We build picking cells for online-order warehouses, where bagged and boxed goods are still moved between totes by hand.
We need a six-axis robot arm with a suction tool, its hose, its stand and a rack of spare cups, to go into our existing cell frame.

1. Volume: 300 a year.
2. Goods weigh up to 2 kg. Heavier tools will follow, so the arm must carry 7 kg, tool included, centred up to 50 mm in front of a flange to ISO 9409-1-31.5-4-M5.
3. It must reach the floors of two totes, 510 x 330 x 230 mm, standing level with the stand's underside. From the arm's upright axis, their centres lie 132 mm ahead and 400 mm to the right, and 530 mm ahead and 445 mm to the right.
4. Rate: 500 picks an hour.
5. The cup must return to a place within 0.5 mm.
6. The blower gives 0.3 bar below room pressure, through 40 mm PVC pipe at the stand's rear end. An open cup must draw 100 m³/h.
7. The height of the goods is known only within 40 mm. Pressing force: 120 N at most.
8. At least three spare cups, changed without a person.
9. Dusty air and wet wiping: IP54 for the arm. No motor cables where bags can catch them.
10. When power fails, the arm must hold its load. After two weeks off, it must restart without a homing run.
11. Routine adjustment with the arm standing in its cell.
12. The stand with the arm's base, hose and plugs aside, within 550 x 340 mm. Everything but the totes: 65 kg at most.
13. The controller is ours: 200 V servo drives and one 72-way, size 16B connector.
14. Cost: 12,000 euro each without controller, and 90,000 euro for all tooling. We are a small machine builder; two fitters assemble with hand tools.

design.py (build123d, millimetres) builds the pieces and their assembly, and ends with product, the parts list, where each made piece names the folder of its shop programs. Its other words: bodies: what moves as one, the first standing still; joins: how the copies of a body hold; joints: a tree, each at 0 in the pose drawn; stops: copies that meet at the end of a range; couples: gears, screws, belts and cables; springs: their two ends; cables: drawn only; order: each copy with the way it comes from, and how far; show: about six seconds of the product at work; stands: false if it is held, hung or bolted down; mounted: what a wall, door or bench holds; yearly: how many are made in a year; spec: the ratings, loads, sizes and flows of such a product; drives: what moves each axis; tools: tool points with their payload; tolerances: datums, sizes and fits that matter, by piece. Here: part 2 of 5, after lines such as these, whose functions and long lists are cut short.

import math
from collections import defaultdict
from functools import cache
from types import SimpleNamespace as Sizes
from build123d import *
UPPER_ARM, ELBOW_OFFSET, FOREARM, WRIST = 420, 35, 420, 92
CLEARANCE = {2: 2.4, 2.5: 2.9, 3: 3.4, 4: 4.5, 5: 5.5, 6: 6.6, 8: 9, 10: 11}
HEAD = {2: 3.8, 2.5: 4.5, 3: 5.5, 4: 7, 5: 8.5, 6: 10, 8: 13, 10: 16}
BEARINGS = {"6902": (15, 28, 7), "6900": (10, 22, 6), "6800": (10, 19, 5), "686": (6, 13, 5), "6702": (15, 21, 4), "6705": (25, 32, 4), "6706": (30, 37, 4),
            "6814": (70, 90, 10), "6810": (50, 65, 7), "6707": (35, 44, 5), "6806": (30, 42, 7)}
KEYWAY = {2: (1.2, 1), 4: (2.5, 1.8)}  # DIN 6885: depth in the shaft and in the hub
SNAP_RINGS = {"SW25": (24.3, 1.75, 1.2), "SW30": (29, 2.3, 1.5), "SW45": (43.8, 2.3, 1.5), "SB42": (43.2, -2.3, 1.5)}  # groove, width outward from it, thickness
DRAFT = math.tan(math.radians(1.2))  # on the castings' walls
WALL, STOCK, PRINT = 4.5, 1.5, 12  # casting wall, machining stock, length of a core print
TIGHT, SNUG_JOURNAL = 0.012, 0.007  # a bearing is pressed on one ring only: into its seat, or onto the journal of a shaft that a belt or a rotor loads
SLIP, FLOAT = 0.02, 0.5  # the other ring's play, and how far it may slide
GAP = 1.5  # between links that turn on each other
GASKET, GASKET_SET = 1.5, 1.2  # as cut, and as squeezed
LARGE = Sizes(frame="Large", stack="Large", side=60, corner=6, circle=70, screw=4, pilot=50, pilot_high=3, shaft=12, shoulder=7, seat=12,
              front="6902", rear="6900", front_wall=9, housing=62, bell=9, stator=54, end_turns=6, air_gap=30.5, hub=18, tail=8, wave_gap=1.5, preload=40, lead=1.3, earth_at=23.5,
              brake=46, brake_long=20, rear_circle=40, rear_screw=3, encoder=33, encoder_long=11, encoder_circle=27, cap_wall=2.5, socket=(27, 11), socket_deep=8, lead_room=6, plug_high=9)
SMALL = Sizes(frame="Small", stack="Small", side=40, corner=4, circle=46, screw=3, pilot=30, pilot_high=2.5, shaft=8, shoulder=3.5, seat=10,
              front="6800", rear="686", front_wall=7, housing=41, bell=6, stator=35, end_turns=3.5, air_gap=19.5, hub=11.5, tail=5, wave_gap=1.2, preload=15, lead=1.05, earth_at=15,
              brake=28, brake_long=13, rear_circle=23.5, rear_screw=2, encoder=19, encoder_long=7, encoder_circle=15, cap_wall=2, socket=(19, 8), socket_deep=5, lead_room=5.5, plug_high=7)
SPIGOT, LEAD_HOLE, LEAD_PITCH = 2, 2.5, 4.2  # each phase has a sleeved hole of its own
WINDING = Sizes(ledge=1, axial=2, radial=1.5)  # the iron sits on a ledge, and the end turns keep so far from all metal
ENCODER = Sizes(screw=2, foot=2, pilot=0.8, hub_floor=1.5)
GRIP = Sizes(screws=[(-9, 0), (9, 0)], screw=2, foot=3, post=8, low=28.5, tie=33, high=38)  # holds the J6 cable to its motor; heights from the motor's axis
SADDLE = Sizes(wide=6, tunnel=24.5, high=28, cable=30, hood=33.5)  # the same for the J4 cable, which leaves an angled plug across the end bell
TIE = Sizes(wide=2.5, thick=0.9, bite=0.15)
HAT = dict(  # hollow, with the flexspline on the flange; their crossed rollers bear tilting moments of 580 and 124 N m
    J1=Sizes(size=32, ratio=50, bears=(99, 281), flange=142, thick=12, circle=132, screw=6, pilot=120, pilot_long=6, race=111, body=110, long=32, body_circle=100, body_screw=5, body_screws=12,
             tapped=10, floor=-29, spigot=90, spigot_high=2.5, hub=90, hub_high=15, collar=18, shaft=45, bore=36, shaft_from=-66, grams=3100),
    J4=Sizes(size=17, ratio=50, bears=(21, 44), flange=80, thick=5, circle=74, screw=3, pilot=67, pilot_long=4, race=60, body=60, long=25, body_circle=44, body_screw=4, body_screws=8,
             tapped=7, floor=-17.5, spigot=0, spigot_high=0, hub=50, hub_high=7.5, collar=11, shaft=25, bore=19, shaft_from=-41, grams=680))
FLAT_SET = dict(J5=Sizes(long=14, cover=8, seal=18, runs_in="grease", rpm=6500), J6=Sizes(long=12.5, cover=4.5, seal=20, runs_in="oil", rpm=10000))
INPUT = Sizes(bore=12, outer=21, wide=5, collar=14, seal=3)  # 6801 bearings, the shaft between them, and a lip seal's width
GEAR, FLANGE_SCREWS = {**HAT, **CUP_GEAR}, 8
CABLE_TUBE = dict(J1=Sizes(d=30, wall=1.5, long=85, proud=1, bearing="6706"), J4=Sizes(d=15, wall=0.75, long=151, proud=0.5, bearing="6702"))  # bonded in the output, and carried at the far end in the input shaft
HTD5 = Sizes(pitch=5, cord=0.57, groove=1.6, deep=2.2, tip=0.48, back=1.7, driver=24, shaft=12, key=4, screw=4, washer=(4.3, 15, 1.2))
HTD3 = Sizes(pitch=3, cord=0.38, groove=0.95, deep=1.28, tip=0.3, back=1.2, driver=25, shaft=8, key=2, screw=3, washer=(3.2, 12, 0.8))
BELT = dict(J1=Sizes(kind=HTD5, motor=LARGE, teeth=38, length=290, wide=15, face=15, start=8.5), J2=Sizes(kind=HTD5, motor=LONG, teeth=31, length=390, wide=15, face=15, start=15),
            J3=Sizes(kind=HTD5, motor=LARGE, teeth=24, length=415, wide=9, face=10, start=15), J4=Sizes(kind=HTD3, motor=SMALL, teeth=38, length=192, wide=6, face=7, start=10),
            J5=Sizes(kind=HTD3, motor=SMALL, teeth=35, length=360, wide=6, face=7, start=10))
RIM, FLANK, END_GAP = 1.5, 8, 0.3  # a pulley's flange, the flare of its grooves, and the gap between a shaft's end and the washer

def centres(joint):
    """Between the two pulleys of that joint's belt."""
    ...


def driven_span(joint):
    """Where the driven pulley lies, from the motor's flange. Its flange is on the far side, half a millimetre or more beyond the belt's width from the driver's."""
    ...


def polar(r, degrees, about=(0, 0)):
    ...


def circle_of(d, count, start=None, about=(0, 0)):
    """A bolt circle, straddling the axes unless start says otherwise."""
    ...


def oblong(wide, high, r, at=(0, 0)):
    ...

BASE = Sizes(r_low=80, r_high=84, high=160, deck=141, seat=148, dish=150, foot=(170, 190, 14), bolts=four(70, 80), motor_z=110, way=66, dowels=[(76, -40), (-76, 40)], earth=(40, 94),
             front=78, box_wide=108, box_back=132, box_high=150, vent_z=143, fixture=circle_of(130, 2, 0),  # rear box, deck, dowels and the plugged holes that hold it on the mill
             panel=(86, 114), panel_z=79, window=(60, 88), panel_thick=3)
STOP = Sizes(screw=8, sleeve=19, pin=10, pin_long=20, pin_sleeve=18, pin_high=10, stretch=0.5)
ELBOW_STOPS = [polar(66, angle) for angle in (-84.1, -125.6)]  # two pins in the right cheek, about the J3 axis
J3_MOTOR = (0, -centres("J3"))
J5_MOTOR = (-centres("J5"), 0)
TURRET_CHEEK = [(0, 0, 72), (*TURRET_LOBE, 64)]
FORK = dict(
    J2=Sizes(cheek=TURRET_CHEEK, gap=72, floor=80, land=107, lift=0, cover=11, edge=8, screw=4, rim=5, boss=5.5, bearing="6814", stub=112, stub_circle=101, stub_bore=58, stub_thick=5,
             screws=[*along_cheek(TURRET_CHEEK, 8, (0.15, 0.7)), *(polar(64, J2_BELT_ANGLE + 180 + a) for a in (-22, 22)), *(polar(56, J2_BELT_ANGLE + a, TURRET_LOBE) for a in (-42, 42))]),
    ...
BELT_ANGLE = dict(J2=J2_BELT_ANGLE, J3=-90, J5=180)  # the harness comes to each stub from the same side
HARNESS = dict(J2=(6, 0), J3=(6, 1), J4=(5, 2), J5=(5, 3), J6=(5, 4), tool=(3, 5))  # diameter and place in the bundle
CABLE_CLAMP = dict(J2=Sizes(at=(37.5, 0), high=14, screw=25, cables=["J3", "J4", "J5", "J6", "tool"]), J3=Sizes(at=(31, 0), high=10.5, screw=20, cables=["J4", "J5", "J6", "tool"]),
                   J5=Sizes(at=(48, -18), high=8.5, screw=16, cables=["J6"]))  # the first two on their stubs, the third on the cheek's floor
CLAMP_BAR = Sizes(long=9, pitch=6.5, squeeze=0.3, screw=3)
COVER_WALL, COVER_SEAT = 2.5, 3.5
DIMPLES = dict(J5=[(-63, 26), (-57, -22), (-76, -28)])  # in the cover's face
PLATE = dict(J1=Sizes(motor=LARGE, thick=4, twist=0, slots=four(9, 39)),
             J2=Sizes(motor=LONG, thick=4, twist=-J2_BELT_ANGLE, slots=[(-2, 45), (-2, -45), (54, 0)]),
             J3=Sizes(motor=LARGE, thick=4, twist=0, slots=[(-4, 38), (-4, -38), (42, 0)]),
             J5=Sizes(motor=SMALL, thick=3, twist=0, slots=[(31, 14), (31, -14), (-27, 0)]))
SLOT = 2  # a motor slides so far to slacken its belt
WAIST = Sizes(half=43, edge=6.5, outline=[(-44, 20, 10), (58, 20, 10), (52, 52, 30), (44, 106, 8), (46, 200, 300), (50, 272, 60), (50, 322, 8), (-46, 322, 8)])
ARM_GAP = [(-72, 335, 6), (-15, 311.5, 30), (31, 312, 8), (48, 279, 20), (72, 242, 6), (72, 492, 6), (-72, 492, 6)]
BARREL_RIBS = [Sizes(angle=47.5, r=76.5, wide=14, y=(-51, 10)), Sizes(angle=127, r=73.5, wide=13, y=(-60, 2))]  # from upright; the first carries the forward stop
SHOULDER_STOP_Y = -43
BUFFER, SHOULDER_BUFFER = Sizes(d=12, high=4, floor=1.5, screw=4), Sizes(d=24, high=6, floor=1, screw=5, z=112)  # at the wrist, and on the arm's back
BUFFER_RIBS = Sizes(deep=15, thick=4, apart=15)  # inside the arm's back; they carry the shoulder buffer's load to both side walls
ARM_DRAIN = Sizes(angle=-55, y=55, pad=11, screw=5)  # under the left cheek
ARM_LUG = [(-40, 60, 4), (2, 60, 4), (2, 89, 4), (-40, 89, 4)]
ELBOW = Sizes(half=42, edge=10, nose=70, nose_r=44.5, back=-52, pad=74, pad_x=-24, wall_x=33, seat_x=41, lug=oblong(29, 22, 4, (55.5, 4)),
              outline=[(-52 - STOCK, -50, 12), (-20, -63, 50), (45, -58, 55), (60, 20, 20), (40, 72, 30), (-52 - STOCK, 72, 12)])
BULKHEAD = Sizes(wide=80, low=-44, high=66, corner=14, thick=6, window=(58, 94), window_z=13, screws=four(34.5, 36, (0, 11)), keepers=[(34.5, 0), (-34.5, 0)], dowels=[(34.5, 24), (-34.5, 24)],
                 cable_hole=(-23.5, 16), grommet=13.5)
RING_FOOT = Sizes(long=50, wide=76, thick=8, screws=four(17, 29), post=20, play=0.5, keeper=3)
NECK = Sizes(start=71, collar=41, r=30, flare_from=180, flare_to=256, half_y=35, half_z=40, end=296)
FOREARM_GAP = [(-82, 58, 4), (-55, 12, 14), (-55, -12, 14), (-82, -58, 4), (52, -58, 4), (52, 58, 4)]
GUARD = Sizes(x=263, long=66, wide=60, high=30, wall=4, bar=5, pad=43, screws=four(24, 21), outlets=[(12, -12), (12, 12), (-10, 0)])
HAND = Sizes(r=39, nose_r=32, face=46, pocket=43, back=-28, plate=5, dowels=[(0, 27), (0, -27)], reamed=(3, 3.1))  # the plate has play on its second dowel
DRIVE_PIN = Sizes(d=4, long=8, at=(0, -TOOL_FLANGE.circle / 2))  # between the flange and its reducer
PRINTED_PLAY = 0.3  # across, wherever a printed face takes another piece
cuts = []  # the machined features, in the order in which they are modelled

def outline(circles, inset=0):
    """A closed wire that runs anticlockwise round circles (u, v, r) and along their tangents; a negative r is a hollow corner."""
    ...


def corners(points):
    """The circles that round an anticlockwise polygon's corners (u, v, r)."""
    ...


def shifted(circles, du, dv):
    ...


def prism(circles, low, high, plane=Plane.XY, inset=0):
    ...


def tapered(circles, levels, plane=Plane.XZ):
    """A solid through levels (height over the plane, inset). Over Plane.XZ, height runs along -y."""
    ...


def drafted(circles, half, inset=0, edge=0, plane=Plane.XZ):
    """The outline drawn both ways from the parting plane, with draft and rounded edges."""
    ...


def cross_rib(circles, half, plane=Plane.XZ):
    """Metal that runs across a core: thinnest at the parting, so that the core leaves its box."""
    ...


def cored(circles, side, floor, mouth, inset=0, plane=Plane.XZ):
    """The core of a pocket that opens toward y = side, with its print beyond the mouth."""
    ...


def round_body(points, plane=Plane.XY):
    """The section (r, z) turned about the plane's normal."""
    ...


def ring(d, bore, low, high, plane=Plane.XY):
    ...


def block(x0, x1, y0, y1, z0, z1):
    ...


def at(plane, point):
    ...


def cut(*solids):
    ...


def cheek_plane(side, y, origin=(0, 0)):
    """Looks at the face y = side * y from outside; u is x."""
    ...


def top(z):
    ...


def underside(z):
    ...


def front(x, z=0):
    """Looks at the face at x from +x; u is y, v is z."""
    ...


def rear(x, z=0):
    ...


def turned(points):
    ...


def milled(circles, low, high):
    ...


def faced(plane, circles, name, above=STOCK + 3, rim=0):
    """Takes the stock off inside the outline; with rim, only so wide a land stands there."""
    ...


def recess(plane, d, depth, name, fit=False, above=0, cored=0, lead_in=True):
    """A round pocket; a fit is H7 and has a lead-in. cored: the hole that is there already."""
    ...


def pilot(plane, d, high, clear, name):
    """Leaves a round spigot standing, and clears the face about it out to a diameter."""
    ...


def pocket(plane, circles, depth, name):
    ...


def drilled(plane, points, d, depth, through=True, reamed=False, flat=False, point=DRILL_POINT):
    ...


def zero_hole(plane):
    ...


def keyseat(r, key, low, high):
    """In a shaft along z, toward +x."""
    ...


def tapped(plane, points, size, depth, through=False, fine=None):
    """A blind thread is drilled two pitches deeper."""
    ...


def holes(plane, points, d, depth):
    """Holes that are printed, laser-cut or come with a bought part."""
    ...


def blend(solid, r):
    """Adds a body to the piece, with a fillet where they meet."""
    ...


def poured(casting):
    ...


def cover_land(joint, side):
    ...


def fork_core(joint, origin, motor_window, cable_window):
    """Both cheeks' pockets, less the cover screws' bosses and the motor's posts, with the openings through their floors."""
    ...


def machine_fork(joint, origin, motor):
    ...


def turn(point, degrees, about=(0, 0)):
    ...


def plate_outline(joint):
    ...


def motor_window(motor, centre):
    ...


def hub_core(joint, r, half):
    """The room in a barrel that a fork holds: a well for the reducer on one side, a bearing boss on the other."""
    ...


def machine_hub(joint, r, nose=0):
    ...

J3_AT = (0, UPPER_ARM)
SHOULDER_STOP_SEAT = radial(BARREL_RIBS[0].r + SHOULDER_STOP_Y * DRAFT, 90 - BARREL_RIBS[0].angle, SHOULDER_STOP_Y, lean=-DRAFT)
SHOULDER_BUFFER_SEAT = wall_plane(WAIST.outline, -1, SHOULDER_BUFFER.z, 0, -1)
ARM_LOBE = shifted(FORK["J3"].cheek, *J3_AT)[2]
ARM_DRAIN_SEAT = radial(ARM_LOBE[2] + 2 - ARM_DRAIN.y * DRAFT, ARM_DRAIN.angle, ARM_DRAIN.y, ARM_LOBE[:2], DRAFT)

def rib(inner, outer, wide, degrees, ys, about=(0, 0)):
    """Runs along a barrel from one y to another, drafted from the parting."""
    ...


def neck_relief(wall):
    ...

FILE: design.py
@cache
def upper_arm_casting():
    f, r, half = FORK["J3"], TURRET_CHEEK[0][2], FORK["J2"].gap - GAP
    cheek, waist, gap = shifted(f.cheek, *J3_AT), corners(WAIST.outline), corners(ARM_GAP)
    stop, drain = BARREL_RIBS[0], ARM_DRAIN
    behind_buffer = oblong(2 * (WALL + BUFFER_RIBS.deep), BUFFER_RIBS.thick, 1.5, (SHOULDER_BUFFER_SEAT.origin.X, SHOULDER_BUFFER.z))
    with BuildPart() as body:
        add(drafted([(0, 0, r)], half + STOCK))
        blend(drafted(waist, WAIST.half, edge=WAIST.edge), 6)
        blend(drafted(cheek, f.land + STOCK), 6)
        add([rib(r - 6, b.r, b.wide + 2, 90 - b.angle, b.y) for b in BARREL_RIBS])
        add(rib(ARM_LOBE[2] - 5, ARM_LOBE[2] + 2, drain.pad + 2, drain.angle, (36, drain.y + drain.pad / 2), ARM_LOBE[:2]))
        add(tapered(corners(ARM_LUG), [(30, 0), (WAIST.half + 9, 0.6)]))
    inside, bosses, openings = hub_core("J2", r, half)
    with BuildPart() as core:
        add([inside, drafted(waist, WAIST.half - WALL, WALL, 2), drafted(cheek, f.gap + 0.5, WALL + 0.5)])
        cut(*bosses, drafted(gap, f.gap + 5, -WALL), neck_relief(WALL), rib(GEAR["J2"].pilot / 2 + 1, r, stop.wide + 5, 90 - stop.angle, (-half, SHOULDER_STOP_Y + 8)))
        cut(*(cross_rib(shifted(behind_buffer, 0, side * BUFFER_RIBS.apart / 2), WAIST.half) for side in (1, -1)))
        add([*openings, drafted(gap, f.gap), neck_relief(0) & drafted(oblong(140, 120, 5, (0, UPPER_ARM - 80)), f.gap)])
        add(fork_core("J3", J3_AT, motor_window(LARGE, J3_MOTOR), oblong(78, 62, 22, (0, J3_MOTOR[1] - 1))))
    return body.part, core.part


def make_upper_arm():
    with BuildPart() as arm:
        poured(upper_arm_casting())
        machine_fork("J3", J3_AT, J3_MOTOR)
        machine_hub("J2", TURRET_CHEEK[0][2])
        tapped(SHOULDER_STOP_SEAT.offset(0.5), [(0, 0)], STOP.screw, 14.5)
        tapped(SHOULDER_BUFFER_SEAT, [(0, 0)], SHOULDER_BUFFER.screw, WALL + 0.5, through=True)
        tapped(ARM_DRAIN_SEAT.offset(0.5), [(0, 0)], ARM_DRAIN.screw, WALL + 4, through=True)
        drilled(cheek_plane(-1, FORK["J3"].floor + STOCK, J3_AT), ELBOW_STOPS, STOP.pin, FORK["J3"].floor + STOCK - FORK["J3"].gap, reamed=True)
    return arm.part


@cache
def elbow_casting():
    e, r, half = ELBOW, FORK["J3"].cheek[0][2], FORK["J3"].gap - GAP
    shell, nose, room = corners(e.outline), front(0, ELBOW_OFFSET), GEAR["J4"].flange / 2 - 1.5
    with BuildPart() as body:
        add(drafted(shell, e.half, edge=e.edge))
        blend(round_body([(0, 5), (e.nose_r - 11.5, 5), (e.nose_r + 0.5, 30), (e.nose_r, e.nose + 5), (0, e.nose + 5)], nose), 5)
        add(drafted([(0, 0, r)], half + STOCK))
        add(drafted(oblong(RING_FOOT.long + 2, 22, 3, (e.pad_x, e.pad + 2.5 - 11)), RING_FOOT.wide / 2 - 1))
        add(drafted(oblong(BULKHEAD.thick + 10, BULKHEAD.high - BULKHEAD.low, 4, (e.back + 4, (BULKHEAD.high + BULKHEAD.low) / 2)), BULKHEAD.wide / 2))
        add(tapered(e.lug, [(0, -0.4), (half - 1, 0.8)]))
        add(drafted(oblong(e.nose - e.back + 2 * STOCK + 7, 300, 3, ((e.nose + e.back) / 2 - 2.5, 0)), 70), mode=Mode.INTERSECT)
    inside, bosses, openings = hub_core("J3", r, half)
    with BuildPart() as core:
        add([inside, drafted(shell, e.half - WALL, WALL + 0.5, e.edge - WALL - 1)])
        cut(*bosses, block(-90, e.back + 11, -60, 60, -90, 90), block(-90, 5, -60, 60, e.pad - 13.5, 90))
        cut(round_body([(0, e.wall_x - STOCK), (e.nose_r + 8, e.wall_x - STOCK), (e.nose_r + 8, 90), (0, 90)], nose))
        add(openings)
        add(drafted(oblong(36, BULKHEAD.window[1] + 1, 4, (e.back - 2, BULKHEAD.window_z)), BULKHEAD.window[0] / 2, edge=2))
        add(round_body([(0, e.wall_x - 4), (14, e.wall_x - 4), (14, e.seat_x + 4.5), (room, e.seat_x + 4.5), (room, e.nose + PRINT + 6), (0, e.nose + PRINT + 6)], nose) & drafted(oblong(200, 300, 3, (e.nose + PRINT + 4 - 100, 0)), 70))
    return body.part, core.part


def make_elbow_housing():
    e, g = ELBOW, GEAR["J4"]
    with BuildPart() as elbow:
        poured(elbow_casting())
        machine_hub("J3", FORK["J3"].cheek[0][2])
        faced(front(e.nose, ELBOW_OFFSET), [(0, 0, e.nose_r + 3)], "nose")
        recess(front(e.nose, ELBOW_OFFSET), g.flange + 1, e.nose - e.seat_x - 3, "room for the reducer", cored=28)
        recess(front(e.seat_x + 3, ELBOW_OFFSET), g.body, 3, "reducer seat", fit=True, cored=28)
        recess(front(e.seat_x, ELBOW_OFFSET), ROLL_SOCKET.d + 2, e.seat_x - e.wall_x + STOCK, "way for the drive shaft", cored=27)
        zero_hole(at(underside(ELBOW_OFFSET - e.nose_r), (e.nose - 5, 0)))
        drilled(front(e.seat_x, ELBOW_OFFSET), circle_of(g.body_circle, g.body_screws), CLEARANCE[g.body_screw], e.seat_x - e.wall_x + STOCK)
        faced(rear(e.back), oblong(120, 150, 10), "bulkhead land", above=7)
        drilled(rear(e.wall_x - 2, ELBOW_OFFSET), circle_of(g.body_circle, g.body_screws), HEAD[g.body_screw] + 1, 2, through=False, flat=True)
        drilled(rear(e.back), BULKHEAD.dowels, 4, 7, through=False, reamed=True)
        tapped(rear(e.back), BULKHEAD.screws + BULKHEAD.keepers, 4, 8)
        faced(at(top(e.pad), (e.pad_x, 0)), oblong(RING_FOOT.long + 8, RING_FOOT.wide + 8, 2), "pad for the hose ring")
        tapped(at(top(e.pad), (e.pad_x, 0)), RING_FOOT.screws, 5, 9.5)
    return elbow.part


def flowing(x, half_y, half_z, n):
    """A section across x: a superellipse of power n whose halves lean in from the parting, y = 0."""
    edges = []
    for side in (1, -1):
        rise = [(t, abs(math.sin(t)) ** (2 / n)) for t in (math.pi * k / 400 for k in range(401))]
        fine = [Vector(x, side * half_y * r, (half_z - 2 * DRAFT * half_y * r) * math.copysign(abs(math.cos(t)) ** (2 / n), math.cos(t))) for t, r in rise]
        curve = Wire.make_polygon(fine, close=False)
        ways = [Vector(0, side * way, -2 * DRAFT).normalized() * (curve.length / 12) for way in (1, -1)]
        points = [Vector(x, 0, half_z), *(curve.position_at(k / 12) for k in range(1, 12)), Vector(x, 0, -half_z)]
        edges.append(Edge.make_spline(points, ways, parameters=list(range(13)), scale=False))
    return Wire(edges)


def neck(wall, start):
    """The round neck, flowing into the forearm's box."""
    n, sections = NECK, []
    for k in range(17):
        x = start + (n.end - wall - start) * k / 16
        t = min(max((x - n.flare_from) / (n.flare_to - n.flare_from), 0), 1)
        t = t * t * (3 - 2 * t)
        sections.append(flowing(x, n.r + (n.half_y - n.r) * t - wall * (1 + 0.3 * t), n.r + (n.half_z - n.r) * t - wall, 2 + 2.2 * t))
    return Solid.make_loft(sections)


J5_AT = (FOREARM, 0)
CROTCH = Vector(*FOREARM_GAP[0][:2]) - Vector(*FOREARM_GAP[1][:2])
WRIST_BUFFER_SEAT = Plane((FOREARM + FOREARM_GAP[1][0] + 0.35 * CROTCH.X + 1, 0, FOREARM_GAP[1][1] + 0.35 * CROTCH.Y), x_dir=(0, 1, 0), z_dir=(CROTCH.Y, 0, -CROTCH.X))


@cache
def forearm_casting():
    f, n, axis = FORK["J5"], NECK, front(0)
    cheek, gap = shifted(f.cheek, *J5_AT), shifted(corners(FOREARM_GAP), *J5_AT)
    behind = lambda x: drafted(oblong(200, 200, 3, (x + 100, 0)), 60)
    with BuildPart() as body:
        add(round_body([(0, n.start - 4), (n.collar, n.start - 4), (n.collar, n.start + 7), (n.collar - 2, n.start + 9), (n.r + 4, n.start + 10.5), (n.r + 1.5, n.start + 14), (n.r - 2, n.start + 26), (0, n.start + 26)], axis) & behind(n.start - STOCK - 0.8))
        left, right = (cover_land("J5", side) + STOCK for side in (1, -1))
        add([neck(0, n.start + 6), tapered(cheek, [(-left, left * DRAFT), (0, 0), (right, right * DRAFT)])])
        add(drafted(oblong(GUARD.long + 3, 24, 3, (GUARD.x, GUARD.pad + 2.2 - 12)), GUARD.wide / 2 + 1.5))
    with BuildPart() as core:
        add([neck(WALL, n.start + 17), drafted(cheek, f.gap + 0.5, WALL + 0.5)])
        cut(drafted(gap, f.gap + 5, -WALL), block(GUARD.x - GUARD.long / 2 - 2, GUARD.x + GUARD.long / 2 + 2, -50, 50, GUARD.pad - 9, 60))
        add(round_body([(0, n.start - 25), (17.5, n.start - 25), (17.5, n.start + 10), (22, n.start + 20), (0, n.start + 20)], axis) & behind(n.start - 22))
        add(drafted(gap, f.gap))
        cut(round_body([(0, -12), (BUFFER.d / 2, -12, 2), (BUFFER.d / 2 + 1, -2), (BUFFER.d / 2 + 0.5, 0), (0, 0)], WRIST_BUFFER_SEAT))
        cut(prism(oblong(f.gap - 7, 10, 2, (-(f.gap + 11) / 2, 0)), -4, 1.5, WRIST_BUFFER_SEAT), prism(oblong(10, 9, 2, (-8, 0)), -4, -0.2, WRIST_BUFFER_SEAT))  # a rib runs from the buffer's boss to the right cheek
        add(fork_core("J5", J5_AT, motor_window(SMALL, J5_MOTOR), oblong(66, 62, 22, (J5_MOTOR[0] - 2, 0))))
    return body.part, core.part


def make_forearm():
    f, g = FORK["J5"], GEAR["J4"]
    with BuildPart() as forearm:
        poured(forearm_casting())
        machine_fork("J5", J5_AT, J5_MOTOR)
        faced(rear(NECK.start), [(0, 0, NECK.collar + 2)], "neck face")
        recess(rear(NECK.start), g.hub, g.hub_high - g.thick + 0.5, "pilot bore", fit=True, cored=35)
        tapped(rear(NECK.start), circle_of(g.circle, FLANGE_SCREWS), g.screw, 6)
        zero_hole(at(underside(-NECK.collar), (NECK.start + 3.5, 0)))
        floor = at(cheek_plane(1, f.floor, J5_AT), turn(CABLE_CLAMP["J5"].at, -BELT_ANGLE["J5"]))
        pocket(floor.offset(STOCK), oblong(15, 28, 5.5), STOCK, "seat for the cable clamp")
        tapped(floor, clamp_screws("J5"), CLAMP_BAR.screw, f.floor - f.gap, through=True)
        pad = at(top(GUARD.pad), (GUARD.x, 0))
        faced(pad, oblong(GUARD.long + 8, GUARD.wide + 10, 2), "pad for the outlets")
        tapped(pad, GUARD.screws, 3, 6)
        tapped(pad, GUARD.outlets, 10, 9, through=True, fine=1)
        tapped(WRIST_BUFFER_SEAT, [(0, 0)], BUFFER.screw, 5.5)
    return forearm.part


@cache
def wrist_casting():
    h, half, axis = HAND, FORK["J5"].gap - GAP, front(0)
    with BuildPart() as body:
        add(drafted([(0, 0, h.r + 0.6)], half + STOCK))
        blend(round_body([(0, 0), (h.nose_r - 3, 0), (h.nose_r, 28), (h.nose_r, h.face + 5), (0, h.face + 5)], axis) & drafted(oblong(200, 200, 3, (h.face + STOCK + 0.7 - 100, 0)), 60), 3)
    with BuildPart() as core:
        add(drafted(corners([(h.back - 0.5, -h.pocket / 2 - 0.5, 6), (h.face + 24, -h.pocket / 2 - 0.5, 6), (h.face + 24, h.pocket / 2 + 0.5, 6), (h.back - 0.5, h.pocket / 2 + 0.5, 6)]), h.pocket / 2, edge=5))
        add(cored([(0, 0, 18)], 1, h.pocket / 2 - 1, half + STOCK))
    return body.part, core.part


def make_wrist_body():
    h, g = HAND, GEAR["J6"]
    with BuildPart() as wrist:
        poured(wrist_casting())
        machine_hub("J5", h.r + 0.6, nose=h.face)
        faced(front(h.face), [(0, 0, h.nose_r + 2)], "nose")
        tapped(front(h.face), circle_of(g.circle, FLANGE_SCREWS), g.screw, 6)
        drilled(front(h.face), h.dowels, 3, 4.5, through=False, reamed=True)
    return wrist.part


# ================================================================ Covers and gaskets; z = 0 is the face toward the casting
def moulding(shell, room, screws, exits, size, high):
    """A cover's outer body and the room in it. Each screw head sinks in a notch that runs out at the edge, inside a boss of even wall."""
    notches = [[(*p, HEAD[size] / 2 + 0.5), (*out, HEAD[size] / 2 + 0.5)] for p, out in zip(screws, exits)]
    lean = (high + 1) * DRAFT
    body = shell.cut(*(tapered(notch, [(COVER_SEAT, 0), (high + 1, -lean)], Plane.XY) for notch in notches), *(ring(CLEARANCE[size], 0, -1, COVER_SEAT + 1, at(Plane.XY, p)) for p in screws))
    return body, room.cut(*(tapered(notch, [(-1, 0.3 - COVER_WALL), (high + 1, 0.3 - COVER_WALL - lean)], Plane.XY) for notch in notches))


def crowned(circles, crown, inset, high, edge):
    """Drawn in from one outline to another, with a rounded edge."""
    solid = Solid.make_loft([outline(circles, inset), top(high) * outline(crown, inset)], ruled=True)
    return solid.fillet(edge, solid.edges().group_by(Axis.Z)[-1])


def cover_moulding(joint):
    f = FORK[joint]
    shell, room = (crowned(f.cheek, [(x, z, r - 0.09 * (f.cover - wall)) for x, z, r in f.cheek], f.land * DRAFT + wall, f.cover - wall, f.edge - wall) for wall in (0, COVER_WALL))
    rim = outline(f.cheek, -2)
    for p in DIMPLES.get(joint, []):
        shell -= round_body([(0, -0.7), (1.6, -0.7), (2.8, 0.3), (0, 0.3)], at(top(f.cover), p))
    return moulding(shell, room, f.screws, [tuple(rim.closest_points(Vertex(*p, 0))[0])[:2] for p in f.screws], f.screw, f.cover)


def make_cover(joint):
    with BuildPart() as cover:
        poured(cover_moulding(joint))
    return cover.part


def make_gasket(joint):
    f = FORK[joint]
    with BuildPart() as gasket:
        add(prism(f.cheek, 0, GASKET, inset=f.land * DRAFT))
        cut(prism(f.cheek, 0, GASKET, inset=f.land * DRAFT + f.rim).cut(*(ring(2 * f.boss, 0, -1, 2, at(Plane.XY, p)) for p in f.screws)))
        holes(top(GASKET), f.screws, f.screw + 0.2, GASKET)
    return gasket.part


# ================================================================ Servo motors; z = 0 is the flange's face, the shaft points to +z
def bell_back(m):
    return -m.housing - m.bell


def brake_back(m):
    return bell_back(m) - m.brake_long


def motor_back(m, side):
    """The cap's end, behind the encoder; without a side entry, the socket lies in it, with room before its wire face for the leads to turn and cross."""
    return brake_back(m) - m.encoder_long - (1.5 + m.cap_wall if side else m.lead_room + m.socket_deep)


def iron(m):
    """Where the stator's laminations lie."""
    room = WINDING.axial + m.end_turns
    return SPIGOT - m.housing + room, -m.front_wall - room


def tail_end(m):
    return brake_back(m) - m.encoder_long + ENCODER.hub_floor + m.rear_screw + 0.5


def brake_pilot(m):
    return round(sum(BEARINGS[m.rear][:2]) / 2)


def lead_holes(m):
    r = m.stator / 2 - 2.3
    return [polar(r, k * math.degrees(LEAD_PITCH / r)) for k in (-1, 0, 1)]


EARTH_ANGLE = 120  # the phases pass the brake at 0, its own lead at -120


def make_motor_housing(m):
    bore, outer, wide = BEARINGS[m.front]
    ledge = iron(m)[1]
    with BuildPart() as housing:
        milled(oblong(m.side, m.side, m.corner), -m.housing, m.pilot_high)
        recess(underside(-m.housing), m.stator, m.housing + ledge, "stator bore", fit=True)
        recess(underside(ledge), m.stator - 2 * WINDING.ledge, -m.front_wall - ledge, "room for the end turns")
        recess(underside(-m.front_wall), outer + SLIP, wide, "bearing seat", fit=True)
        tapped(underside(-m.housing), circle_of(m.circle, 4), m.screw, 2 * m.screw + 1.5)
        pilot(top(m.pilot_high), m.pilot - 0.02, m.pilot_high, 1.4 * m.side, "pilot")
        drilled(top(m.pilot_high), [(0, 0)], round((bore + outer) / 2 + 0.6), m.pilot_high + m.front_wall - wide)
        tapped(top(0), circle_of(m.circle, 4), m.screw, 2 * m.screw + 1.5)
    return housing.part


def grip_seat(m):
    return front(m.side / 2, -m.housing - m.bell / 2)


def make_end_bell(m):
    """The rear bearing slides in it, with a wave washer behind its outer ring."""
    _, outer, wide = BEARINGS[m.rear]
    face, thick = SPIGOT - m.housing, m.bell + SPIGOT
    with BuildPart() as bell:
        milled(oblong(m.side, m.side, m.corner), bell_back(m), face)
        pilot(top(face), m.stator - 0.03, SPIGOT, 1.4 * m.side, "spigot")
        recess(top(face), outer + SLIP, wide + m.wave_gap, "bearing seat", fit=True)
        recess(top(face - wide - m.wave_gap), brake_pilot(m), thick - wide - m.wave_gap, "brake's pilot", fit=True, lead_in=False)
        drilled(top(-m.housing), circle_of(m.circle, 4), CLEARANCE[m.screw], m.bell)
        drilled(top(face), lead_holes(m), LEAD_HOLE, thick)
        tapped(underside(bell_back(m)), [(u, -v) for u, v in (*circle_of(m.rear_circle, 3), polar(m.earth_at, EARTH_ANGLE))], m.rear_screw, thick, through=True)
        if m is SMALL:
            tapped(grip_seat(m), GRIP.screws, GRIP.screw, 4)
    return bell.part


def flat_on(radius, low, high):
    """A flat that looks toward +x."""
    faced(front(radius, (low + high) / 2), oblong(30, high - low, 0.1), "flat", above=2)


def belt_kind(m):
    return HTD3 if m is SMALL else HTD5


def key_span(low, seat):
    """Where the key lies in a seat that starts at a shoulder; in a short one it runs to the shaft's end."""
    return (low + 1, low + seat - 1) if seat > 8 else (low + END_GAP / 2, low + seat + END_GAP / 2)


def make_motor_shaft(m):
    (fore, _, fore_wide), (aft, _, aft_wide), kind = BEARINGS[m.front], BEARINGS[m.rear], belt_kind(m)
    face, end, tip, r, collar = SPIGOT - m.housing, tail_end(m), m.shoulder + m.seat, m.shaft / 2 - 0.01, m.hub / 2 + 0.75
    step, fore, aft, past = fore_wide - m.front_wall + 1, fore + SNUG_JOURNAL, aft + SNUG_JOURNAL, fore / 2 - 0.05
    with BuildPart() as shaft:
        turned([(0, end), (m.tail / 2, end, 0.3), (m.tail / 2, face - aft_wide - 1), (aft / 2, face - aft_wide - 1, 0.3), (aft / 2, face), (aft / 2 + 1.1, face),
                (aft / 2 + 1.1, face + 2), (collar, face + 2, 0.3), (collar, iron(m)[0]), (m.hub / 2, iron(m)[0]), (m.hub / 2, -m.front_wall, 0.2), (fore / 2, -m.front_wall),
                (fore / 2, step), (past, step + 1), (past, m.shoulder), (r, m.shoulder), (r, tip, 0.4), (0, tip)])
        pocket(*keyseat(m.shaft / 2, kind.key, *key_span(m.shoulder, m.seat)), "keyseat")
        flat_on(m.tail / 2 - 0.5, end - 1, bell_back(m))
        tapped(top(tip), [(0, 0)], kind.screw, 2.5 * kind.screw)
        tapped(underside(end), [(0, 0)], m.rear_screw, 2 * m.rear_screw + 2)
    return shaft.part

def make_stator(m):
    (low, high), r, bore = iron(m), m.stator / 2 - 0.02, m.air_gap / 2 + 0.25
    head = m.stator / 2 - WINDING.ledge - WINDING.radial
    with BuildPart() as stator:
        add(round_body([(bore + 1.5, low - m.end_turns), (head, low - m.end_turns, 0.5), (head, low), (r, low), (r, high), (head, high),
                        (head, high + m.end_turns, 0.5), (bore + 1.5, high + m.end_turns), (bore + 1.5, high), (bore, high), (bore, low), (bore + 1.5, low)]))
    return stator.part


def make_rotor(m):
    with BuildPart() as rotor:
        add(ring(m.air_gap - 0.5, m.hub + 0.04, *iron(m)))
    return rotor.part


def make_wave_washer(m):
    """Three waves, drawn 0.25 into the outer ring that they press."""
    outer, thick = BEARINGS[m.rear][1], 0.2
    r, inner, rise = outer / 2 - 0.15, brake_pilot(m) / 2 + 0.2, m.wave_gap + 0.25 - thick
    section = lambda a: Wire.make_polygon([(*polar(radius, a), rise * (1 - math.cos(math.radians(3 * a))) / 2 + z) for radius, z in ((inner, 0), (r, 0), (r, thick), (inner, thick))])
    with BuildPart() as washer:
        add([Solid.make_loft([section(start + 10 * k) for k in range(7)]) for start in range(0, 360, 60)])
    return washer.part


def make_lead_sleeve(m):
    with BuildPart() as sleeve:
        add(ring(LEAD_HOLE - 0.1, m.lead + 0.3, 0, m.bell + SPIGOT))
    return sleeve.part


def hub_on_tail(m, low, high, disc, disc_low, disc_high, floor=0):
    """A hub with a D-shaped bore, and its disc."""
    r = m.tail / 2 + 1.2
    hub = round_body([(0, low), (r, low), (r, disc_low), (disc / 2, disc_low), (disc / 2, disc_high), (r, disc_high), (r, high), (0, high)])
    return hub.cut(ring(m.tail + 0.02, 0, low + floor, high) & block(-20, m.tail / 2 - 0.49, -20, 20, low, high))


def encoder_pilot(m):
    return m.encoder_circle / 2 - ENCODER.screw - 0.2


def make_brake(m, disc=False):
    """Its nose centres it in the end bell, and its back centres the encoder. Three scallops make way for the leads and the earth screw."""
    low, high, r, room, nose = brake_back(m), bell_back(m), m.tail / 2 + 1.5, m.earth_at - 1.5 * m.rear_screw - 2.5, brake_pilot(m) / 2 - 0.01
    with BuildPart() as brake:
        if disc:
            add(hub_on_tail(m, high - 8, high - 0.5, 2 * room - 1, high - 4.5, high - 2))
        else:
            add(round_body([(r, low + ENCODER.pilot + 0.2), (encoder_pilot(m), low + ENCODER.pilot + 0.2), (encoder_pilot(m), low), (m.brake / 2, low, 0.2), (m.brake / 2, high, 0.3), (nose, high),
                            (nose, high + 1.2, 0.2), (r, high + 1.2), (r, high - 1.9), (room, high - 1.9), (room, high - 4.6), (r, high - 4.6)]))
            holes(top(high), circle_of(m.rear_circle, 3), CLEARANCE[m.rear_screw], m.brake_long)
            holes(top(high), circle_of(2 * (room + 2.5 + m.side / 5), 3, 0), 2 * m.side / 5, m.brake_long)
            holes(underside(low), circle_of(m.encoder_circle, 2), ENCODER.screw, 5)
    return brake.part


def make_encoder(m, disc=False):
    """A screw in the shaft's end draws the disc's hub against that end."""
    high, r, room = brake_back(m), m.tail / 2 + 1.5, encoder_pilot(m) - 0.6
    low, hub = high - m.encoder_long, tail_end(m) - ENCODER.hub_floor
    with BuildPart() as encoder:
        if disc:
            add(hub_on_tail(m, hub, high, 2 * room - 0.6, high - 2.2, high - 1.4, ENCODER.hub_floor))
            holes(top(tail_end(m)), [(0, 0)], CLEARANCE[m.rear_screw], ENCODER.hub_floor)
        else:
            add(round_body([(r, low), (m.encoder / 2, low, 0.3), (m.encoder / 2, high), (encoder_pilot(m) - 0.01, high), (encoder_pilot(m) - 0.01, high + ENCODER.pilot), (r, high + ENCODER.pilot),
                            (r, high - 0.9), (room, high - 0.9), (room, high - 2.7), (r, high - 2.7)]))
            holes(top(high), circle_of(m.encoder_circle, 2), CLEARANCE[ENCODER.screw], ENCODER.foot)
            cut(*(prism([(u, v, 2.05), (1.5 * u, 1.5 * v, 2.05)], low, high - ENCODER.foot) for u, v in circle_of(m.encoder_circle, 2)))
    return encoder.part


CAP_FLANGE, CAP_DRAFT = 3, math.tan(math.radians(0.6))


def socket_plane(m, side):
    """On the outer face of the cap's socket: in its side, or in its end."""
    return front(m.brake / 2 + 1.5 + m.socket_deep, bell_back(m) - CAP_FLANGE - m.socket[1] / 2 - 0.5) if side else underside(motor_back(m, side))


def motor_cap_moulding(m, side):
    """The cap's outer body, the room in it, and the slide that makes a window in its side. Two corners of its flange are left off, for the screws that tie the bell."""
    high, low, r, across = bell_back(m), motor_back(m, side), m.side / 2 - 0.4, m.circle / 2 - HEAD[m.screw] / 2 - 0.4
    lean = (high - low) * CAP_DRAFT
    flange = prism(oblong(m.side, m.side, m.corner), high - CAP_FLANGE, high) & block(-60, 60, -across, across, low, high).rotate(Axis.Z, 45)
    body = flange.fuse(round_body([(0, low), (r - lean, low, 1.5), (r, high - 1), (0, high - 1)]))
    room = round_body([(0, low + m.cap_wall), (r - m.cap_wall - lean, low + m.cap_wall, 0.8), (r - m.cap_wall, high), (0, high)])
    window = prism(oblong(m.socket[0] + 0.3, m.socket[1] + 0.3, 1.1), -m.socket_deep - 4, 45, socket_plane(m, side)).cut(room)
    body = body.cut(window, *(ring(CLEARANCE[m.screw], 0, high - CAP_FLANGE, high, at(Plane.XY, p)) for p in circle_of(m.circle, 2, 45)))
    return body, room, *[window] * side


def make_motor_cap(m, side=False):
    body, room, *_ = motor_cap_moulding(m, side)
    with BuildPart() as cap:
        add(body)
        cut(room)
    return cap.part


def keyed_tongue(m):
    u, v = (size / 2 - 1.2 for size in m.socket)
    return corners([(-u, -v, 0.5), (u, -v, 0.5), (u - 1, v, 0.5), (1 - u, v, 0.5)])


def make_motor_socket(m):
    with BuildPart() as socket:
        add(prism(oblong(*m.socket, 1), -m.socket_deep, 0))
        cut(prism(keyed_tongue(m), 1 - m.socket_deep, 0))
    return socket.part


def make_motor_plug(m):
    with BuildPart() as plug:
        add(prism(oblong(m.socket[0] - 1.6, m.socket[1] - 1.6, 1), 0, m.plug_high))
        add(prism(keyed_tongue(m), 1 - m.socket_deep, 0, inset=-0.01))
    return plug.part


PLUG_OUTLET = (0, SMALL.socket[1] / 2 + 2, SADDLE.cable - socket_plane(SMALL, True).origin.X)


def make_angled_plug():
    """The cores turn under its hood, and the cable leaves by a spout toward the motor's flange."""
    (wide, high), (_, reach, level) = SMALL.socket, PLUG_OUTLET
    with BuildPart() as plug:
        add(prism(oblong(wide - 1.6, high - 1.6, 1), 0, level + SADDLE.hood - SADDLE.cable))
        add(prism(keyed_tongue(SMALL), 1 - SMALL.socket_deep, 0, inset=-0.01))
        add(ring(HARNESS["J4"][0] + 1.5, 0, 0, reach, Plane((0, 0, level), z_dir=(0, 1, 0))))
    return plug.part


GRIP_CABLE = socket_plane(SMALL, True).origin.Z - grip_seat(SMALL).origin.Z  # the cable's place, from the grip's screws
GRIP_POST = (0, GRIP_CABLE + HARNESS["J6"][0] / 2 + GRIP.post / 2 - 0.8, GRIP.post / 2)

TIE_PATH = [(0, GRIP_CABLE, HARNESS["J6"][0] / 2 - TIE.bite), GRIP_POST, *((side * (GRIP.post / 2 - 2), SMALL.bell / 2 - 2.2, 2) for side in (1, -1)), GRIP_POST]


def make_cable_grip():
    """z = 0 lies on the end bell's side. The cable leaves its plug along the post, and is tied into the groove there."""
    g, seat = GRIP, SMALL.side / 2
    with BuildPart() as grip:
        add([prism(oblong(23, SMALL.bell, 2.5), 0, g.foot), prism(oblong(g.post, SMALL.bell - 0.4, 2), 0, g.high - seat - 1), prism([GRIP_POST], g.low - seat, g.high - seat)])
        holes(top(g.foot), g.screws, CLEARANCE[g.screw], g.foot)
        holes(top(g.high - seat), [(0, GRIP_CABLE)], HARNESS["J6"][0], g.high - g.low)
    return grip.part


def make_cable_tie():
    with BuildPart() as tie:
        add(prism(TIE_PATH, 0, TIE.wide, inset=-TIE.thick))
        cut(prism(TIE_PATH, 0, TIE.wide))
    return tie.part


def round_saddle(wide, thick):
    """A band round the J4 cable and the top of its saddle."""
    s, seat = SADDLE, SMALL.side / 2
    corner = oblong(s.wide, s.high - s.tunnel, 1, (0, (s.high + s.tunnel) / 2 - seat))
    path = [corner[0], (0, s.cable - seat, HARNESS["J4"][0] / 2 - TIE.bite), *corner[1:]]
    return prism(path, -wide / 2, wide / 2, Plane.XZ, -thick).cut(prism(path, -wide / 2, wide / 2, Plane.XZ))


def make_cable_saddle():
    """z = 0 lies on the end bell's side. The cable lies along y in its groove, and the tie passes through the tunnel below."""
    g, s, seat = GRIP, SADDLE, SMALL.side / 2
    with BuildPart() as saddle:
        add([prism(oblong(23, SMALL.bell, 2.5), 0, g.foot), prism(oblong(s.wide, SMALL.bell, 0.5), 0, s.high - seat)])
        holes(top(g.foot), g.screws, CLEARANCE[g.screw], g.foot)
        cut(round_saddle(TIE.wide + PRINTED_PLAY, TIE.thick + PRINTED_PLAY), ring(HARNESS["J4"][0], 0, -SMALL.bell, SMALL.bell, at(Plane.XZ, (0, s.cable - seat))))
    return saddle.part


def make_saddle_tie():
    with BuildPart() as tie:
        add(round_saddle(TIE.wide, TIE.thick))
    return tie.part


def make_bearing_ring(name, inner):
    bore, outer, wide = BEARINGS[name]
    band = 0.16 * (outer - bore)
    track = lambda r: [(r, 0.3 * wide), (r - band / 3, 0.4 * wide), (r - band / 3, 0.6 * wide), (r, 0.7 * wide)]
    with BuildPart() as race:
        if inner:
            add(round_body([(bore / 2, 0, 0.2), (bore / 2 + band, 0), *track(bore / 2 + band), (bore / 2 + band, wide), (bore / 2, wide, 0.2)]))
        else:  # with its balls and seals
            add(round_body([(bore / 2 + band + 0.05, 0.3), (outer / 2 - band, 0.3), (outer / 2 - band, 0), (outer / 2, 0, 0.2), (outer / 2, wide, 0.2),
                            (outer / 2 - band, wide), (outer / 2 - band, wide - 0.3), (bore / 2 + band + 0.05, wide - 0.3), *track(bore / 2 + band + 0.05)[::-1]]))
    return race.part


# ================================================================ Strain-wave units
def gear_inside(joint):
    """cup: the teeth's pitch radius; the flexspline reaches from floor to ceiling, and the output bearing's seal lies at mouth."""
    g = GEAR[joint]
    cup = g.size * 2.54 / 2
    ceiling = (g.hub_high if g.hub / 2 > cup + 1.5 and joint not in HAT else g.thick) - 2
    if joint in HAT:
        return Sizes(race=g.race / 2, cup=cup, ceiling=ceiling, floor=g.floor, mouth=-g.pilot_long, roller=0.028 * g.pilot, roller_z=ceiling / 2 - 1.5, seal=0.02 * g.pilot)
    floor, mouth, roller, below = g.tapped + 0.5 - g.long, g.proud - g.long, 0.25, 0.38
    if joint in FLAT_SET:
        ceiling = g.hub_high - FLAT_SET[joint].cover
        floor, roller, below = ceiling - FLAT_SET[joint].long - 0.5, 0.2, 0.25
    wide = floor - mouth
    return Sizes(race=g.race / 2, cup=cup, ceiling=ceiling, floor=floor, mouth=mouth, roller=roller * wide, roller_z=floor - below * wide, seal=0.15 * wide)


def input_seats(joint):
    """In a wrist unit: where the input shaft's bearing starts in the output ring, where the cover's does if it has one, and where its seal does."""
    i = gear_inside(joint)
    outer = [i.ceiling] * (joint in FORK)
    return Sizes(inner=i.floor - INPUT.wide, outer=outer, seal=i.ceiling + INPUT.wide * len(outer))


def raceway(i, side):
    """Upward along the outer ring's bore (side 1), with the seat of its seal, or along the inner ring (-1)."""
    r = i.race + 0.04 + 0.05 * side
    seat = [(r + i.seal, i.mouth), (r + i.seal, i.mouth + 2 * i.seal), (r, i.mouth + 2 * i.seal)] if side > 0 else []
    return [*seat, (r, i.roller_z - i.roller), (r + side * i.roller, i.roller_z), (r, i.roller_z + i.roller)]


def input_radius(joint):
    """Of the input shaft behind its shoulder."""
    return GEAR[joint].shaft / 2 + 1.5 * (joint == "J1") if joint in HAT else SMALL.shaft / 2 + 3 if joint == "J6" else BELT[joint].kind.shaft / 2 + 2


def flange_outside(g, mouth):
    return [(g.pilot / 2 - 0.01, mouth, 0.3), (g.pilot / 2 - 0.01, 0), (g.flange / 2, 0, 0.3), (g.flange / 2, g.thick, 0.3), (g.hub / 2 - 0.01, g.thick), (g.hub / 2 - 0.01, g.hub_high, 0.3)]


def body_face(g, bore):
    end = -g.long - g.spigot_high
    return [(bore, end), *([(g.spigot / 2 - 0.01, end, 0.3), (g.spigot / 2 - 0.01, -g.long)] if g.spigot else [])]


def gear_holes(joint, flange):
    g = GEAR[joint]
    if flange:
        return holes(top(g.thick), circle_of(g.circle, FLANGE_SCREWS), CLEARANCE[g.screw], g.thick)
    holes(underside(-g.long), circle_of(g.body_circle, g.body_screws), g.body_screw, g.tapped)
    if joint == "J6":
        holes(underside(-g.long), [DRIVE_PIN.at], DRIVE_PIN.d + 0.02, DRIVE_PIN.long / 2 + 0.5)


def make_flexspline(joint):
    """A hat, with the output bearing's outer ring and the flange; or a cup, with the inner ring and the output's face."""
    g, i = GEAR[joint], gear_inside(joint)
    with BuildPart() as flexspline:
        if joint in HAT:
            tube, low = CABLE_TUBE[joint].d / 2, i.floor + 0.5
            add(round_body([*flange_outside(g, i.mouth), (tube + 3, g.hub_high), (tube + 3, g.collar), (tube + 0.02, g.collar, 0.3), (tube + 0.02, i.ceiling), (i.cup - 0.7, i.ceiling), (i.cup - 0.7, low),
                            (i.cup, low), (i.cup, i.ceiling), (i.race + 0.09, i.ceiling), *raceway(i, 1)[::-1]]))
        else:
            high = i.ceiling - 0.3
            add(round_body([*body_face(g, 0), (i.race - 0.01, -g.long, 0.3), *raceway(i, -1), (i.race - 0.01, i.floor), (i.cup, i.floor), (i.cup, high), (i.cup - 0.7, high),
                            (i.cup - 0.7, i.floor + 0.5), (0, i.floor + 0.5)]))
        if joint in FLAT_SET:
            seat = input_seats(joint).inner
            cut(ring(INPUT.outer, 0, seat, i.floor + 0.5), ring(INPUT.collar + 2, 0, seat - 0.5, seat))
        gear_holes(joint, flange=joint in HAT)
    return flexspline.part


def make_circular_spline(joint):
    """The rigid ring: round a hat with the output bearing's inner ring, round a cup with its outer ring and the flange."""
    g, i, bore = GEAR[joint], gear_inside(joint), input_radius(joint) + 0.03
    with BuildPart() as spline:
        if joint in HAT:
            step = [(g.body / 2 - 0.01, i.mouth - 0.5), (i.race - 0.01, i.mouth - 0.5)] * (g.body != g.race)
            add(round_body([*body_face(g, bore), (g.body / 2 - 0.01, -g.long, 0.3), *step, *raceway(i, -1), (i.race - 0.01, i.ceiling - 0.3), (i.cup + 0.1, i.ceiling - 0.3), (i.cup + 0.1, i.floor), (bore, i.floor)]))
        else:
            step = i.floor + math.copysign(0.2, i.race - i.cup)
            add(round_body([*flange_outside(g, i.mouth), (bore, g.hub_high), (bore, i.ceiling), (i.cup + 0.1, i.ceiling), (i.cup + 0.1, step), (i.race + 0.09, step), *raceway(i, 1)[::-1]]))
        if joint in FLAT_SET:
            cut(ring(FLAT_SET[joint].seal, 0, i.ceiling, g.hub_high), *(ring(INPUT.outer, 0, z, z + INPUT.wide) for z in input_seats(joint).outer))
        gear_holes(joint, flange=joint not in HAT)
    return spline.part


def make_crossed_rollers(joint):
    i = gear_inside(joint)
    r = i.race + 0.04
    with BuildPart() as rollers:
        add(round_body([(r - i.roller, i.roller_z), (r, i.roller_z - i.roller), (r + i.roller, i.roller_z), (r, i.roller_z + i.roller)]))
    return rollers.part


def make_oil_seal(joint):
    i = gear_inside(joint)
    outer = i.race + 0.09 + i.seal
    with BuildPart() as seal:
        add(round_body([(i.race - 0.01, i.mouth + i.seal), (i.race + i.seal / 2, i.mouth), (outer, i.mouth), (outer, i.mouth + 2 * i.seal), (i.race + i.seal / 2, i.mouth + 2 * i.seal)]))
    return seal.part


def make_input_bearing():
    # Its rings and balls are drawn as one
    with BuildPart() as race:
        add(round_body([(INPUT.bore / 2 + 0.03, 0, 0.3), (INPUT.outer / 2, 0, 0.3), (INPUT.outer / 2, INPUT.wide, 0.3), (INPUT.bore / 2 + 0.03, INPUT.wide, 0.3)]))
    return race.part


def make_input_seal(joint):
    """At its free size: its lip presses on the shaft, and its rim in the cover."""
    lip, outer = input_radius(joint) - 0.35, FLAT_SET[joint].seal / 2 + 0.1
    with BuildPart() as seal:
        add(round_body([(lip, INPUT.seal / 2), (lip, 1), (lip + 1.5, 0), (outer, 0), (outer, INPUT.seal, 0.3), (lip + 1, INPUT.seal)]))
    return seal.part


WAIST_GEAR_Z = BASE.seat + GEAR["J1"].long
HOLLOW_KEY = dict(J1=(4, 12), J4=(2, 6))  # width and length


def hollow_key_span(joint):
    middle, long = driven_span(joint)[0] + BELT[joint].face / 2, HOLLOW_KEY[joint][1]
    return middle - long / 2, middle + long / 2


def ring_groove(name, r, low):
    """Upward along a shaft or bore of radius r, for a snap ring whose underside lies at low."""
    groove, _, thick = SNAP_RINGS[name]
    return [(r, low - 0.05), (groove / 2, low - 0.05), (groove / 2, low + thick + 0.05), (r, low + thick + 0.05)]


def make_wave_generator(joint):
    g, i, r = GEAR[joint], gear_inside(joint), input_radius(joint) - 0.01
    low = i.floor + 1
    high = min(low + 0.4 * i.cup, i.ceiling - 1) if joint in HAT else i.ceiling - 1
    with BuildPart() as wave:
        add(ring(2 * i.cup - 1.5, 0, low if joint in HAT else max(high - 0.4 * i.cup, low), high))
        if joint in FLAT_SET:
            seat = input_seats(joint).inner
            add([ring(INPUT.bore - 0.02, 0, seat, high), ring(INPUT.collar - 0.02, 0, i.floor + 0.2, i.ceiling - 0.2)])
        if joint == "J1":  # it carries its pulley, and the cable tube's bearing
            start, shoulder = (BASE.motor_z - WAIST_GEAR_Z + z for z in driven_span(joint))
            seat, (_, outer, wide) = g.shaft / 2 - 0.01, BEARINGS[CABLE_TUBE[joint].bearing]
            add(round_body([(0, g.shaft_from), (seat, g.shaft_from, 0.5), *ring_groove("SW45", seat, start - SNAP_RINGS["SW45"][2]), (seat, shoulder), (r, shoulder), (r, i.ceiling - 0.2), (0, i.ceiling - 0.2)]))
            plane, groove, deep = keyseat(g.shaft / 2, HOLLOW_KEY[joint][0], *(BASE.motor_z - WAIST_GEAR_Z + z for z in hollow_key_span(joint)))
            cut(ring(outer + SLIP, 0, g.shaft_from, g.shaft_from + wide), prism(groove, -deep, 0, plane))
        elif joint == "J4":  # the drive shaft's pin lies in a slot in its end
            add(ring(2 * r, 0, g.shaft_from, i.ceiling - 0.2))
            cut(block(0, g.shaft, -ROLL_SOCKET.pin / 2 - 0.01, ROLL_SOCKET.pin / 2 + 0.01, g.shaft_from, g.shaft_from + ROLL_SOCKET.long - 3))
        elif joint == "J6":  # keyed on the motor's shaft, clear of its shoulder and its tip; the bore is blind, to keep the oil in
            end = HAND.plate + g.thick - SMALL.shoulder - FLOAT
            blind = end - SMALL.seat - FLOAT
            add(round_body([(0, low), (r, low), (r, end, 0.3), (0, end)]))
            cut(ring(SMALL.shaft, 0, blind, end), block(0, SMALL.shaft / 2 + KEYWAY[HTD3.key][1], -HTD3.key / 2, HTD3.key / 2, blind, end))
        else:
            kind, shoulder = BELT[joint].kind, FORK[joint].lift + driven_span(joint)[0]
            add(round_body([(0, low), (r, low), (r, shoulder), (kind.shaft / 2 - 0.01, shoulder), (kind.shaft / 2 - 0.01, shoulder + g.seat, 0.3), (0, shoulder + g.seat)]))
            start, end = key_span(shoulder, g.seat)
            plane, groove, deep = keyseat(kind.shaft / 2, kind.key, start, end + kind.key * (end > shoulder + g.seat))
            cut(prism(groove, -deep, 0, plane))
            holes(top(shoulder + g.seat), [(0, 0)], kind.screw, 2.5 * kind.screw)
        if joint in HAT:
            cut(ring(g.bore, 0, g.shaft_from, i.ceiling))
    return wave.part


GROUND = 0.02  # comes off a cable tube, a side


def make_cable_tube(joint):
    t = CABLE_TUBE[joint]
    with BuildPart() as tube:
        with BuildSketch():
            Circle(t.d / 2 - GROUND)
            Circle(t.d / 2 - t.wall, mode=Mode.SUBTRACT)
        extrude(amount=-t.long)
    return tube.part


# ================================================================ Belt stages and idle bearings
def tip_radius(kind, teeth):
    return teeth * kind.pitch / math.tau - kind.cord


def htd_groove(kind, teeth):
    """The circles that make the groove on +x: a tooth's rounded tip, the hollow root, and the next tooth's tip."""
    tip = tip_radius(kind, teeth)
    root, reach, flare = tip - kind.deep + kind.groove, tip - kind.tip, math.radians(FLANK)
    angle = FLANK + math.degrees(math.asin((kind.groove + kind.tip - root * math.sin(flare)) / reach))
    return [(*polar(reach, -angle), kind.tip), (root, 0, -kind.groove), (*polar(reach, angle), kind.tip)]


def pulley(kind, teeth, face, bore, key, hub=0, sunk=(0, 0)):
    """Flange and hub lie below z = 0. sunk: the counterbore for the end screw's washer, in the lower and in the upper end."""
    tip, low, r, wide = tip_radius(kind, teeth), -RIM - hub, bore / 2, kind.washer[1] / 2 + 0.5
    lower = [(r, low + sunk[0]), (wide, low + sunk[0]), (wide, low)] if sunk[0] else [(r, low, 0.3)]
    upper = [(wide, face), (wide, face - sunk[1]), (r, face - sunk[1])] if sunk[1] else [(r, face, 0.3)]
    turned([*lower, *([(r + 4, low, 0.5), (r + 4, -RIM)] if hub else []), (tip + 2, -RIM), (tip + 2, 0), (tip + 0.1, 0), (tip + 0.1, face), *upper])
    groove = htd_groove(kind, teeth)
    cuts.append(Sizes(kind="teeth", plane=top(face), count=teeth, tip=tip, groove=groove, depth=face))
    cut(ring(2 * tip + 2, 0, 0, face).cut(prism([(*turn((u, v), 360 * k / teeth), radius) for k in range(teeth) for u, v, radius in groove], 0, face)))
    cuts.append(Sizes(kind="keyway", wide=key, to=r + KEYWAY[key][1], low=low, high=face))
    cut(block(0, r + KEYWAY[key][1], -key / 2, key / 2, low + sunk[0], face - sunk[1]))


def make_motor_pulley(joint):
    b = BELT[joint]
    m = b.motor
    with BuildPart() as wheel:
        pulley(b.kind, b.kind.driver, b.face, m.shaft, b.kind.key, hub=b.start - RIM - m.shoulder, sunk=(0, b.start + b.face - m.shoulder - m.seat - END_GAP))
    return wheel.part


def make_gear_pulley(joint):
    b, g = BELT[joint], GEAR[joint]
    with BuildPart() as wheel:
        if joint in HAT:
            pulley(b.kind, b.teeth, b.face, g.shaft, HOLLOW_KEY[joint][0])
        else:
            pulley(b.kind, b.teeth, b.face, b.kind.shaft, b.kind.key, sunk=(b.face + RIM - g.seat - END_GAP, 0))
    return wheel.part


def make_belt(joint):
    # Drawn without its teeth
    b = BELT[joint]
    wheels = [(0, 0, tip_radius(b.kind, b.teeth)), (-centres(joint), 0, tip_radius(b.kind, b.kind.driver))]
    low = (driven_span(joint)[1] - RIM - b.start - b.wide) / 2
    with BuildPart() as belt:
        add(prism(wheels, low, low + b.wide, inset=-b.kind.back))
        cut(prism(wheels, low, low + b.wide))
    return belt.part


def slot(point, d, travel=SLOT):
    """A motor slides along +x in it to slacken its belt; the slot is in the plate that moves with it."""
    return [(point[0] + 0.5, point[1], d / 2), (point[0] - travel, point[1], d / 2)]


def make_motor_plate(joint):
    p = PLATE[joint]
    with BuildPart() as plate:
        add(prism(plate_outline(joint), 0, p.thick))
        holes(top(p.thick), [(0, 0)], p.motor.pilot + 0.3, p.thick)
        holes(top(p.thick), circle_of(p.motor.circle, 4, 45 + p.twist), CLEARANCE[p.motor.screw], p.thick)
        cut(*(prism(slot(q, CLEARANCE[p.motor.screw]), 0, p.thick) for q in p.slots))
    return plate.part


def make_stub(joint):
    """The hollow journal in the idle cheek; z = 0 lies on the cheek's floor. The reducer locates the link, so the bearing's inner ring slides on it."""
    f, g = FORK[joint], GEAR[joint]
    bore, outer, wide = BEARINGS[f.bearing]
    wall, seat, shoulder = f.gap - f.floor + 0.5, f.gap - f.floor - GAP, bore / 2 + 0.14 * (outer - bore)
    journal, spigot = (bore - SLIP) / 2, (outer + 1) / 2 - 0.04
    for_clamp = [turn((CABLE_CLAMP[joint].at[0], v), -BELT_ANGLE[joint]) for _, v in clamp_screws(joint)]
    blind = math.hypot(*for_clamp[0]) < spigot
    with BuildPart() as stub:
        turned([(f.stub_bore / 2, seat - wide, 1), (journal, seat - wide, 0.5), (journal, seat + FLOAT), (shoulder, seat + FLOAT), (shoulder, wall), (spigot, wall, 0.5),
                (spigot, 0), (f.stub / 2, 0), (f.stub / 2, f.stub_thick, 0.5), (f.stub_bore / 2, f.stub_thick, 2.5)])
        drilled(top(f.stub_thick), circle_of(f.stub_circle, 4), CLEARANCE[g.screw], f.stub_thick)
        if on_stub(joint):
            tapped(top(f.stub_thick), for_clamp, CLAMP_BAR.screw, f.stub_thick + blind, through=not blind)
    return stub.part


def on_stub(joint):
    return CABLE_CLAMP[joint].at[0] < FORK[joint].stub / 2


def clamp_lanes(joint):
    names = CABLE_CLAMP[joint].cables
    return {name: CLAMP_BAR.pitch * ((len(names) - 1) / 2 - k) for k, name in enumerate(names)}


def clamp_screws(joint):
    return [(0, side * (max(clamp_lanes(joint).values()) + CLAMP_BAR.pitch + 0.5)) for side in (1, -1)]


def make_cable_clamp(joint):
    """One of two like halves, which meet at z = 0; the cables run along x."""
    c, b = CABLE_CLAMP[joint], CLAMP_BAR
    with BuildPart() as half:
        add(prism(oblong(b.long, 2 * clamp_screws(joint)[0][1] + b.long, 2), 0, c.high))
        cut(*(ring(HARNESS[name][0] - b.squeeze, 0, -b.long, b.long, at(Plane.YZ, (v, 0))) for name, v in clamp_lanes(joint).items()))
        holes(top(c.high), clamp_screws(joint), CLEARANCE[b.screw], c.high)
        holes(top(c.high), clamp_screws(joint), HEAD[b.screw] + 0.8, c.high - clamp_seat(joint))
    return half.part


def clamp_seat(joint):
    """The screws' heads bear so far above the halves' joint; their tips end 0.5 short of the far side of the stub's flange or the cheek's floor."""
    c, f = CABLE_CLAMP[joint], FORK[joint]
    return c.screw - c.high - (f.stub_thick if on_stub(joint) else f.floor - f.gap) + 0.5


# ================================================================ Inside the elbow, with z rearward from its back face
BULKHEAD_OUTLINE = oblong(BULKHEAD.wide, BULKHEAD.high - BULKHEAD.low, BULKHEAD.corner, (0, (BULKHEAD.high + BULKHEAD.low) / 2))
ROLL_MOTOR = (0, ELBOW_OFFSET - centres("J4"))
ROLL_FLANGE = NECK.start - GEAR["J4"].thick
# The drive pin is a half-length grooved pin, DIN 1472: its ridges, 3.2 across, bite in the socket's wall, and its plain half drives. They are not drawn
ROLL_SOCKET = Sizes(d=31, long=13, pin=3, pin_long=6, end=ELBOW.back - ROLL_FLANGE - GEAR["J4"].shaft_from)  # the drive shaft's front end
